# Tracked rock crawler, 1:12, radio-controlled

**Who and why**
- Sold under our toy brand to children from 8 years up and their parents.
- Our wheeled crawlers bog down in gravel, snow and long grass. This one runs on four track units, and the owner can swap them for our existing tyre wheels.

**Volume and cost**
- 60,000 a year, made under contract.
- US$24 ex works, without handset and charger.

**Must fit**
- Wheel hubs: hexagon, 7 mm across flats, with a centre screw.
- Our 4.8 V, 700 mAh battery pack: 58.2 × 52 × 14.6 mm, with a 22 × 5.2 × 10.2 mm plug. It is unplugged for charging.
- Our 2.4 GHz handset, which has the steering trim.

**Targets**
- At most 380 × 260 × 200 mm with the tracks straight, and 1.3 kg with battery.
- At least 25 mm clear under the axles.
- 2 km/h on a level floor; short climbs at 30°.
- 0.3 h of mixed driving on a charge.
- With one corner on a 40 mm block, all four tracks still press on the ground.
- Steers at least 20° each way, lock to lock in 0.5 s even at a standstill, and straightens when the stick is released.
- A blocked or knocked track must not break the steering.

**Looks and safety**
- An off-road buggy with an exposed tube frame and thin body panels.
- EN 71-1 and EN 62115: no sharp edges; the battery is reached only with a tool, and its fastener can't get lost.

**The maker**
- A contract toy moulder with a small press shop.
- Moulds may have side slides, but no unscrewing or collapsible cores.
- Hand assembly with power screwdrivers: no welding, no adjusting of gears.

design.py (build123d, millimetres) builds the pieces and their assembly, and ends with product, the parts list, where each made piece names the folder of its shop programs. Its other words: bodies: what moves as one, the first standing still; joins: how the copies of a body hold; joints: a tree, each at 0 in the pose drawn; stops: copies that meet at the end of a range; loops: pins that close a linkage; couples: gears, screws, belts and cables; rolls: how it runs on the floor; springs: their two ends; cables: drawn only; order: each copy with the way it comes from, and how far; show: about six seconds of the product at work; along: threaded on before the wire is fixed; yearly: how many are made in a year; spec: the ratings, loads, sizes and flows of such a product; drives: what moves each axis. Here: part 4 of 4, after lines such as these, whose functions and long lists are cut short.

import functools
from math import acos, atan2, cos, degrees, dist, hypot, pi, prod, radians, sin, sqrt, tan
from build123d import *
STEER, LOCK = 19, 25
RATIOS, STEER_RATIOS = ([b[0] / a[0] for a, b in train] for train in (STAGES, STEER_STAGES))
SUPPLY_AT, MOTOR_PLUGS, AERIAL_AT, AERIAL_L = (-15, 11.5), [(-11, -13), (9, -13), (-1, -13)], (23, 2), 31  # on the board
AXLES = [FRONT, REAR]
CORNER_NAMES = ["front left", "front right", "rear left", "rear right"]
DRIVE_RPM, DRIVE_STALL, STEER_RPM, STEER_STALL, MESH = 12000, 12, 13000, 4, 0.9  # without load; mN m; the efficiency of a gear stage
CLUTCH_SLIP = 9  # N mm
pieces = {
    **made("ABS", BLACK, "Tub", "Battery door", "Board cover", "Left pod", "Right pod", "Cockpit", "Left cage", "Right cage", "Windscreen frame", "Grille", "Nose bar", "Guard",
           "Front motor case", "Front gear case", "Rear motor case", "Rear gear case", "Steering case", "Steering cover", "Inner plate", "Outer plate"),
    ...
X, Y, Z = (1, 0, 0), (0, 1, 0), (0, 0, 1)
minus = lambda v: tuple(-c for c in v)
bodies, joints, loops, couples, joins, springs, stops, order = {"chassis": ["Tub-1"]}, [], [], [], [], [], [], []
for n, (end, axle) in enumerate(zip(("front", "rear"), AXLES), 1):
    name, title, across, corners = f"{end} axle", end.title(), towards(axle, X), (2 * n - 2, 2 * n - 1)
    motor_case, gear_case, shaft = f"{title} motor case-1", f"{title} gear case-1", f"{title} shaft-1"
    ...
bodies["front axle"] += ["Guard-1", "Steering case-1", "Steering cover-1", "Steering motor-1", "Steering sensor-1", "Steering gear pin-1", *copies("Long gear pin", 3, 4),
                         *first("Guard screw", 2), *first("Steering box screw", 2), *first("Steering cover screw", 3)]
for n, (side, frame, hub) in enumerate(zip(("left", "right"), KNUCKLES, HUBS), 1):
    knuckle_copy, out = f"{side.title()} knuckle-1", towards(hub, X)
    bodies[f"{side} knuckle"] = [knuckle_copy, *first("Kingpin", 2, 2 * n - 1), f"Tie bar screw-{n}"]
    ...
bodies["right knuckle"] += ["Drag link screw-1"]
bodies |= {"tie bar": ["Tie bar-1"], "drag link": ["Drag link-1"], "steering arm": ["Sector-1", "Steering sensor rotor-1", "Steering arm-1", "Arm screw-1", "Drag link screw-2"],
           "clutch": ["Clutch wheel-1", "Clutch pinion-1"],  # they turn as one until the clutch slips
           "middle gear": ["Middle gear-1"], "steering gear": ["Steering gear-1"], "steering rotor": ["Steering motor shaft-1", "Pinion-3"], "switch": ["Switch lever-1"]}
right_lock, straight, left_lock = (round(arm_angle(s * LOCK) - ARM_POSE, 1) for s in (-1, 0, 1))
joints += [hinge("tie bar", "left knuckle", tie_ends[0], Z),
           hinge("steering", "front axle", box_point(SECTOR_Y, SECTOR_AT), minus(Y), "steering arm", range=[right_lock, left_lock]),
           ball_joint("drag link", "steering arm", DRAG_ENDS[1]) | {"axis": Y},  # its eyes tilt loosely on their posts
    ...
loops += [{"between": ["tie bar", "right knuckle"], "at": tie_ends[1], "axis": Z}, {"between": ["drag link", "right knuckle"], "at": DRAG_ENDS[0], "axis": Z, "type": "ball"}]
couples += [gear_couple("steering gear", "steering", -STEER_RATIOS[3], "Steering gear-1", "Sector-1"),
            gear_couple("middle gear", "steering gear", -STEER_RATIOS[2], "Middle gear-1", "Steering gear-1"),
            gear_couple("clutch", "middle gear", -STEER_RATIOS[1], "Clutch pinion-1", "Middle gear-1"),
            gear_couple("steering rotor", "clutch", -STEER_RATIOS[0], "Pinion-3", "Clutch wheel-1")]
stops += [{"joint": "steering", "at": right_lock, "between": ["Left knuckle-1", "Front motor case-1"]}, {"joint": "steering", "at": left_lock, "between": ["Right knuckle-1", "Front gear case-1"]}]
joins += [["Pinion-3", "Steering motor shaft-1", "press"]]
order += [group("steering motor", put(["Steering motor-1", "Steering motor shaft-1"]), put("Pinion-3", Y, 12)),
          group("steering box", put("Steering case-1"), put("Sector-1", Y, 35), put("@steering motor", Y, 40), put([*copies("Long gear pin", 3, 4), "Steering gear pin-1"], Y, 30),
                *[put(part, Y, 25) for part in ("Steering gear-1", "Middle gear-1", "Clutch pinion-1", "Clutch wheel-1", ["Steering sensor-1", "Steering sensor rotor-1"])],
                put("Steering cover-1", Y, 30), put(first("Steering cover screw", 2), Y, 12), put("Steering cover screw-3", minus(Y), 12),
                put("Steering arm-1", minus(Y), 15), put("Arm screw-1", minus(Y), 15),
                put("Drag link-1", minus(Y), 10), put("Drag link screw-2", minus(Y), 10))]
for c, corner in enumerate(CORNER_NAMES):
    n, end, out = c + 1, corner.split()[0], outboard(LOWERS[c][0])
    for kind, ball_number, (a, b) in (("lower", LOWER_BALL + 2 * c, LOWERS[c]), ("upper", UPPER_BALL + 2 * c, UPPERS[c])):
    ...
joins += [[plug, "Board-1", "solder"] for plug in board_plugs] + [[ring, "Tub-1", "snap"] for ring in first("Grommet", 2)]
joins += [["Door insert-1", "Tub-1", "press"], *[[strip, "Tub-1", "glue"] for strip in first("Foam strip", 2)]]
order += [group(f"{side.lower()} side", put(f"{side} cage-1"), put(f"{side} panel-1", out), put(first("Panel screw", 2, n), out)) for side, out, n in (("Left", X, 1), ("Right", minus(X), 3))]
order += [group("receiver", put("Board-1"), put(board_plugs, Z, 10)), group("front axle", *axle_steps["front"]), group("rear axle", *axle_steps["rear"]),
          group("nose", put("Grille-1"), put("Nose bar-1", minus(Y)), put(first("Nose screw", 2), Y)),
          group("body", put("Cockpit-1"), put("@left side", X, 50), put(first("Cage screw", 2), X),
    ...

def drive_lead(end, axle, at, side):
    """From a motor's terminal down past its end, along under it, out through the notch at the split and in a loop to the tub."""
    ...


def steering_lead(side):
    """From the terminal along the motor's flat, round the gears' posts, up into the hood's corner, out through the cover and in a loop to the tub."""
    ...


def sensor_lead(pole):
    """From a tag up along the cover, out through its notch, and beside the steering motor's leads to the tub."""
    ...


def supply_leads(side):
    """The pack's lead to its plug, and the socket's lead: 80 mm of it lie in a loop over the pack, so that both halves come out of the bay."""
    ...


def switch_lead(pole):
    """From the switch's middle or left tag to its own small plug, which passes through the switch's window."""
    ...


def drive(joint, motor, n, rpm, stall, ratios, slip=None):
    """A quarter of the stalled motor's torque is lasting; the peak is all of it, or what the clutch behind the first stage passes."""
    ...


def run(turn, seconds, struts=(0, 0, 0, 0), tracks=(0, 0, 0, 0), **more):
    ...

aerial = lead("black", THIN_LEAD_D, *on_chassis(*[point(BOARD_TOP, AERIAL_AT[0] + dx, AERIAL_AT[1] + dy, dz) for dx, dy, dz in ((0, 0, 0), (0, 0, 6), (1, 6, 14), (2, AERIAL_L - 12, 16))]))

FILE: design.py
steering_drive = drive("steering", "Steering motor", 1, STEER_RPM, STEER_STALL, STEER_RATIOS, CLUTCH_SLIP)

product = {
    "name": "RC tracked rock crawler",
    "yearly": 60000,
    "pieces": pieces, "bodies": bodies, "joins": joins, "joints": joints, "loops": loops, "couples": couples, "stops": stops, "springs": springs, "order": order,
    "drives": [drive("front drive", "Drive motor", 1, DRIVE_RPM, DRIVE_STALL, RATIOS), drive("rear drive", "Drive motor", 2, DRIVE_RPM, DRIVE_STALL, RATIOS), steering_drive],
    "rolls": {"along": minus(Y), "wheels": [[f"{corner} roller 3", f"Roller-{5 * c + 3}"] for c, corner in enumerate(CORNER_NAMES)], "driven_by": "rear left roller 3"},
    # 4.8 V rail: the pack, 700 mAh, 8 A peak, with its own fuse, through the battery plug (15 A) to J1 (10 A), MOSFET Q13 (12 A) and a resettable fuse F1 of 5 A.
    # All three motors stalled draw 7.2 A. The switch, on J7, carries only Q13's gate current; it is the only stop, and there are no brakes.
    # 3.3 V rail: regulator U1, 30 mA, for the radio controller U2 and, on J6, the steering sensor. The aerial is a wire on the board, and ends free.
    # Front motor: bridge Q1-Q4, resettable fuse F2, plug J2; rear motor: Q5-Q8, F3, J3 (each 1 A running, 3 A stalled; the fuses hold 1.1 A and trip at 2.2 A).
    # Steering motor: Q9-Q12, F4, J4 (0.4 A while it steers, 1.2 A stalled; the fuse holds 0.5 A and trips at 1 A). Each bridge bears 10 A.
    # U2 runs the steering motor until the sensor reads the angle asked for, straight ahead included (the trim is on the handset), and then switches it off;
    # it gives up after 1 s if the track is blocked. It lets a drive motor stop before reversing it, and stops all three bridges when the signal is lost.
    "cables": [*supply_leads(1), *supply_leads(-1), switch_lead(0), switch_lead(1),
               *[drive_lead(end, axle, at, side) for end, axle, at in zip(("front", "rear"), AXLES, MOTOR_PLUGS) for side in (1, -1)],
               steering_lead(1), steering_lead(-1), *[sensor_lead(pole) for pole in range(3)], aerial],
    "show": [run(360, 1, steering=straight),
             run(720, 1, steering=right_lock),
             run(1080, 1, steering=straight, struts=(-10.5, -10.5, 0, 0), tracks=(-7, -7, 0, 0)),
             run(1440, 1, steering=left_lock, struts=(-10.5, 4, 4, -10.5), tracks=(7, 0, 0, -7)),
             run(1800, 1, struts=(0, 0, -10.5, -10.5), tracks=(0, 0, 7, 7)),
             run(2160, 1, steering=0)],
    "spec": {"grams": 1000, "volts": 4.8, "run_hours": 0.3,
             # both front tracks scrubbing at a standstill: 5 N x 0.9 x 44 mm
             "work": [{"drive": "steering", "by": "motor", "out": "right knuckle", "travel": 2 * LOCK, "newtons": 200, "rated": round(1000 * steering_drive["rated"])}]},
}
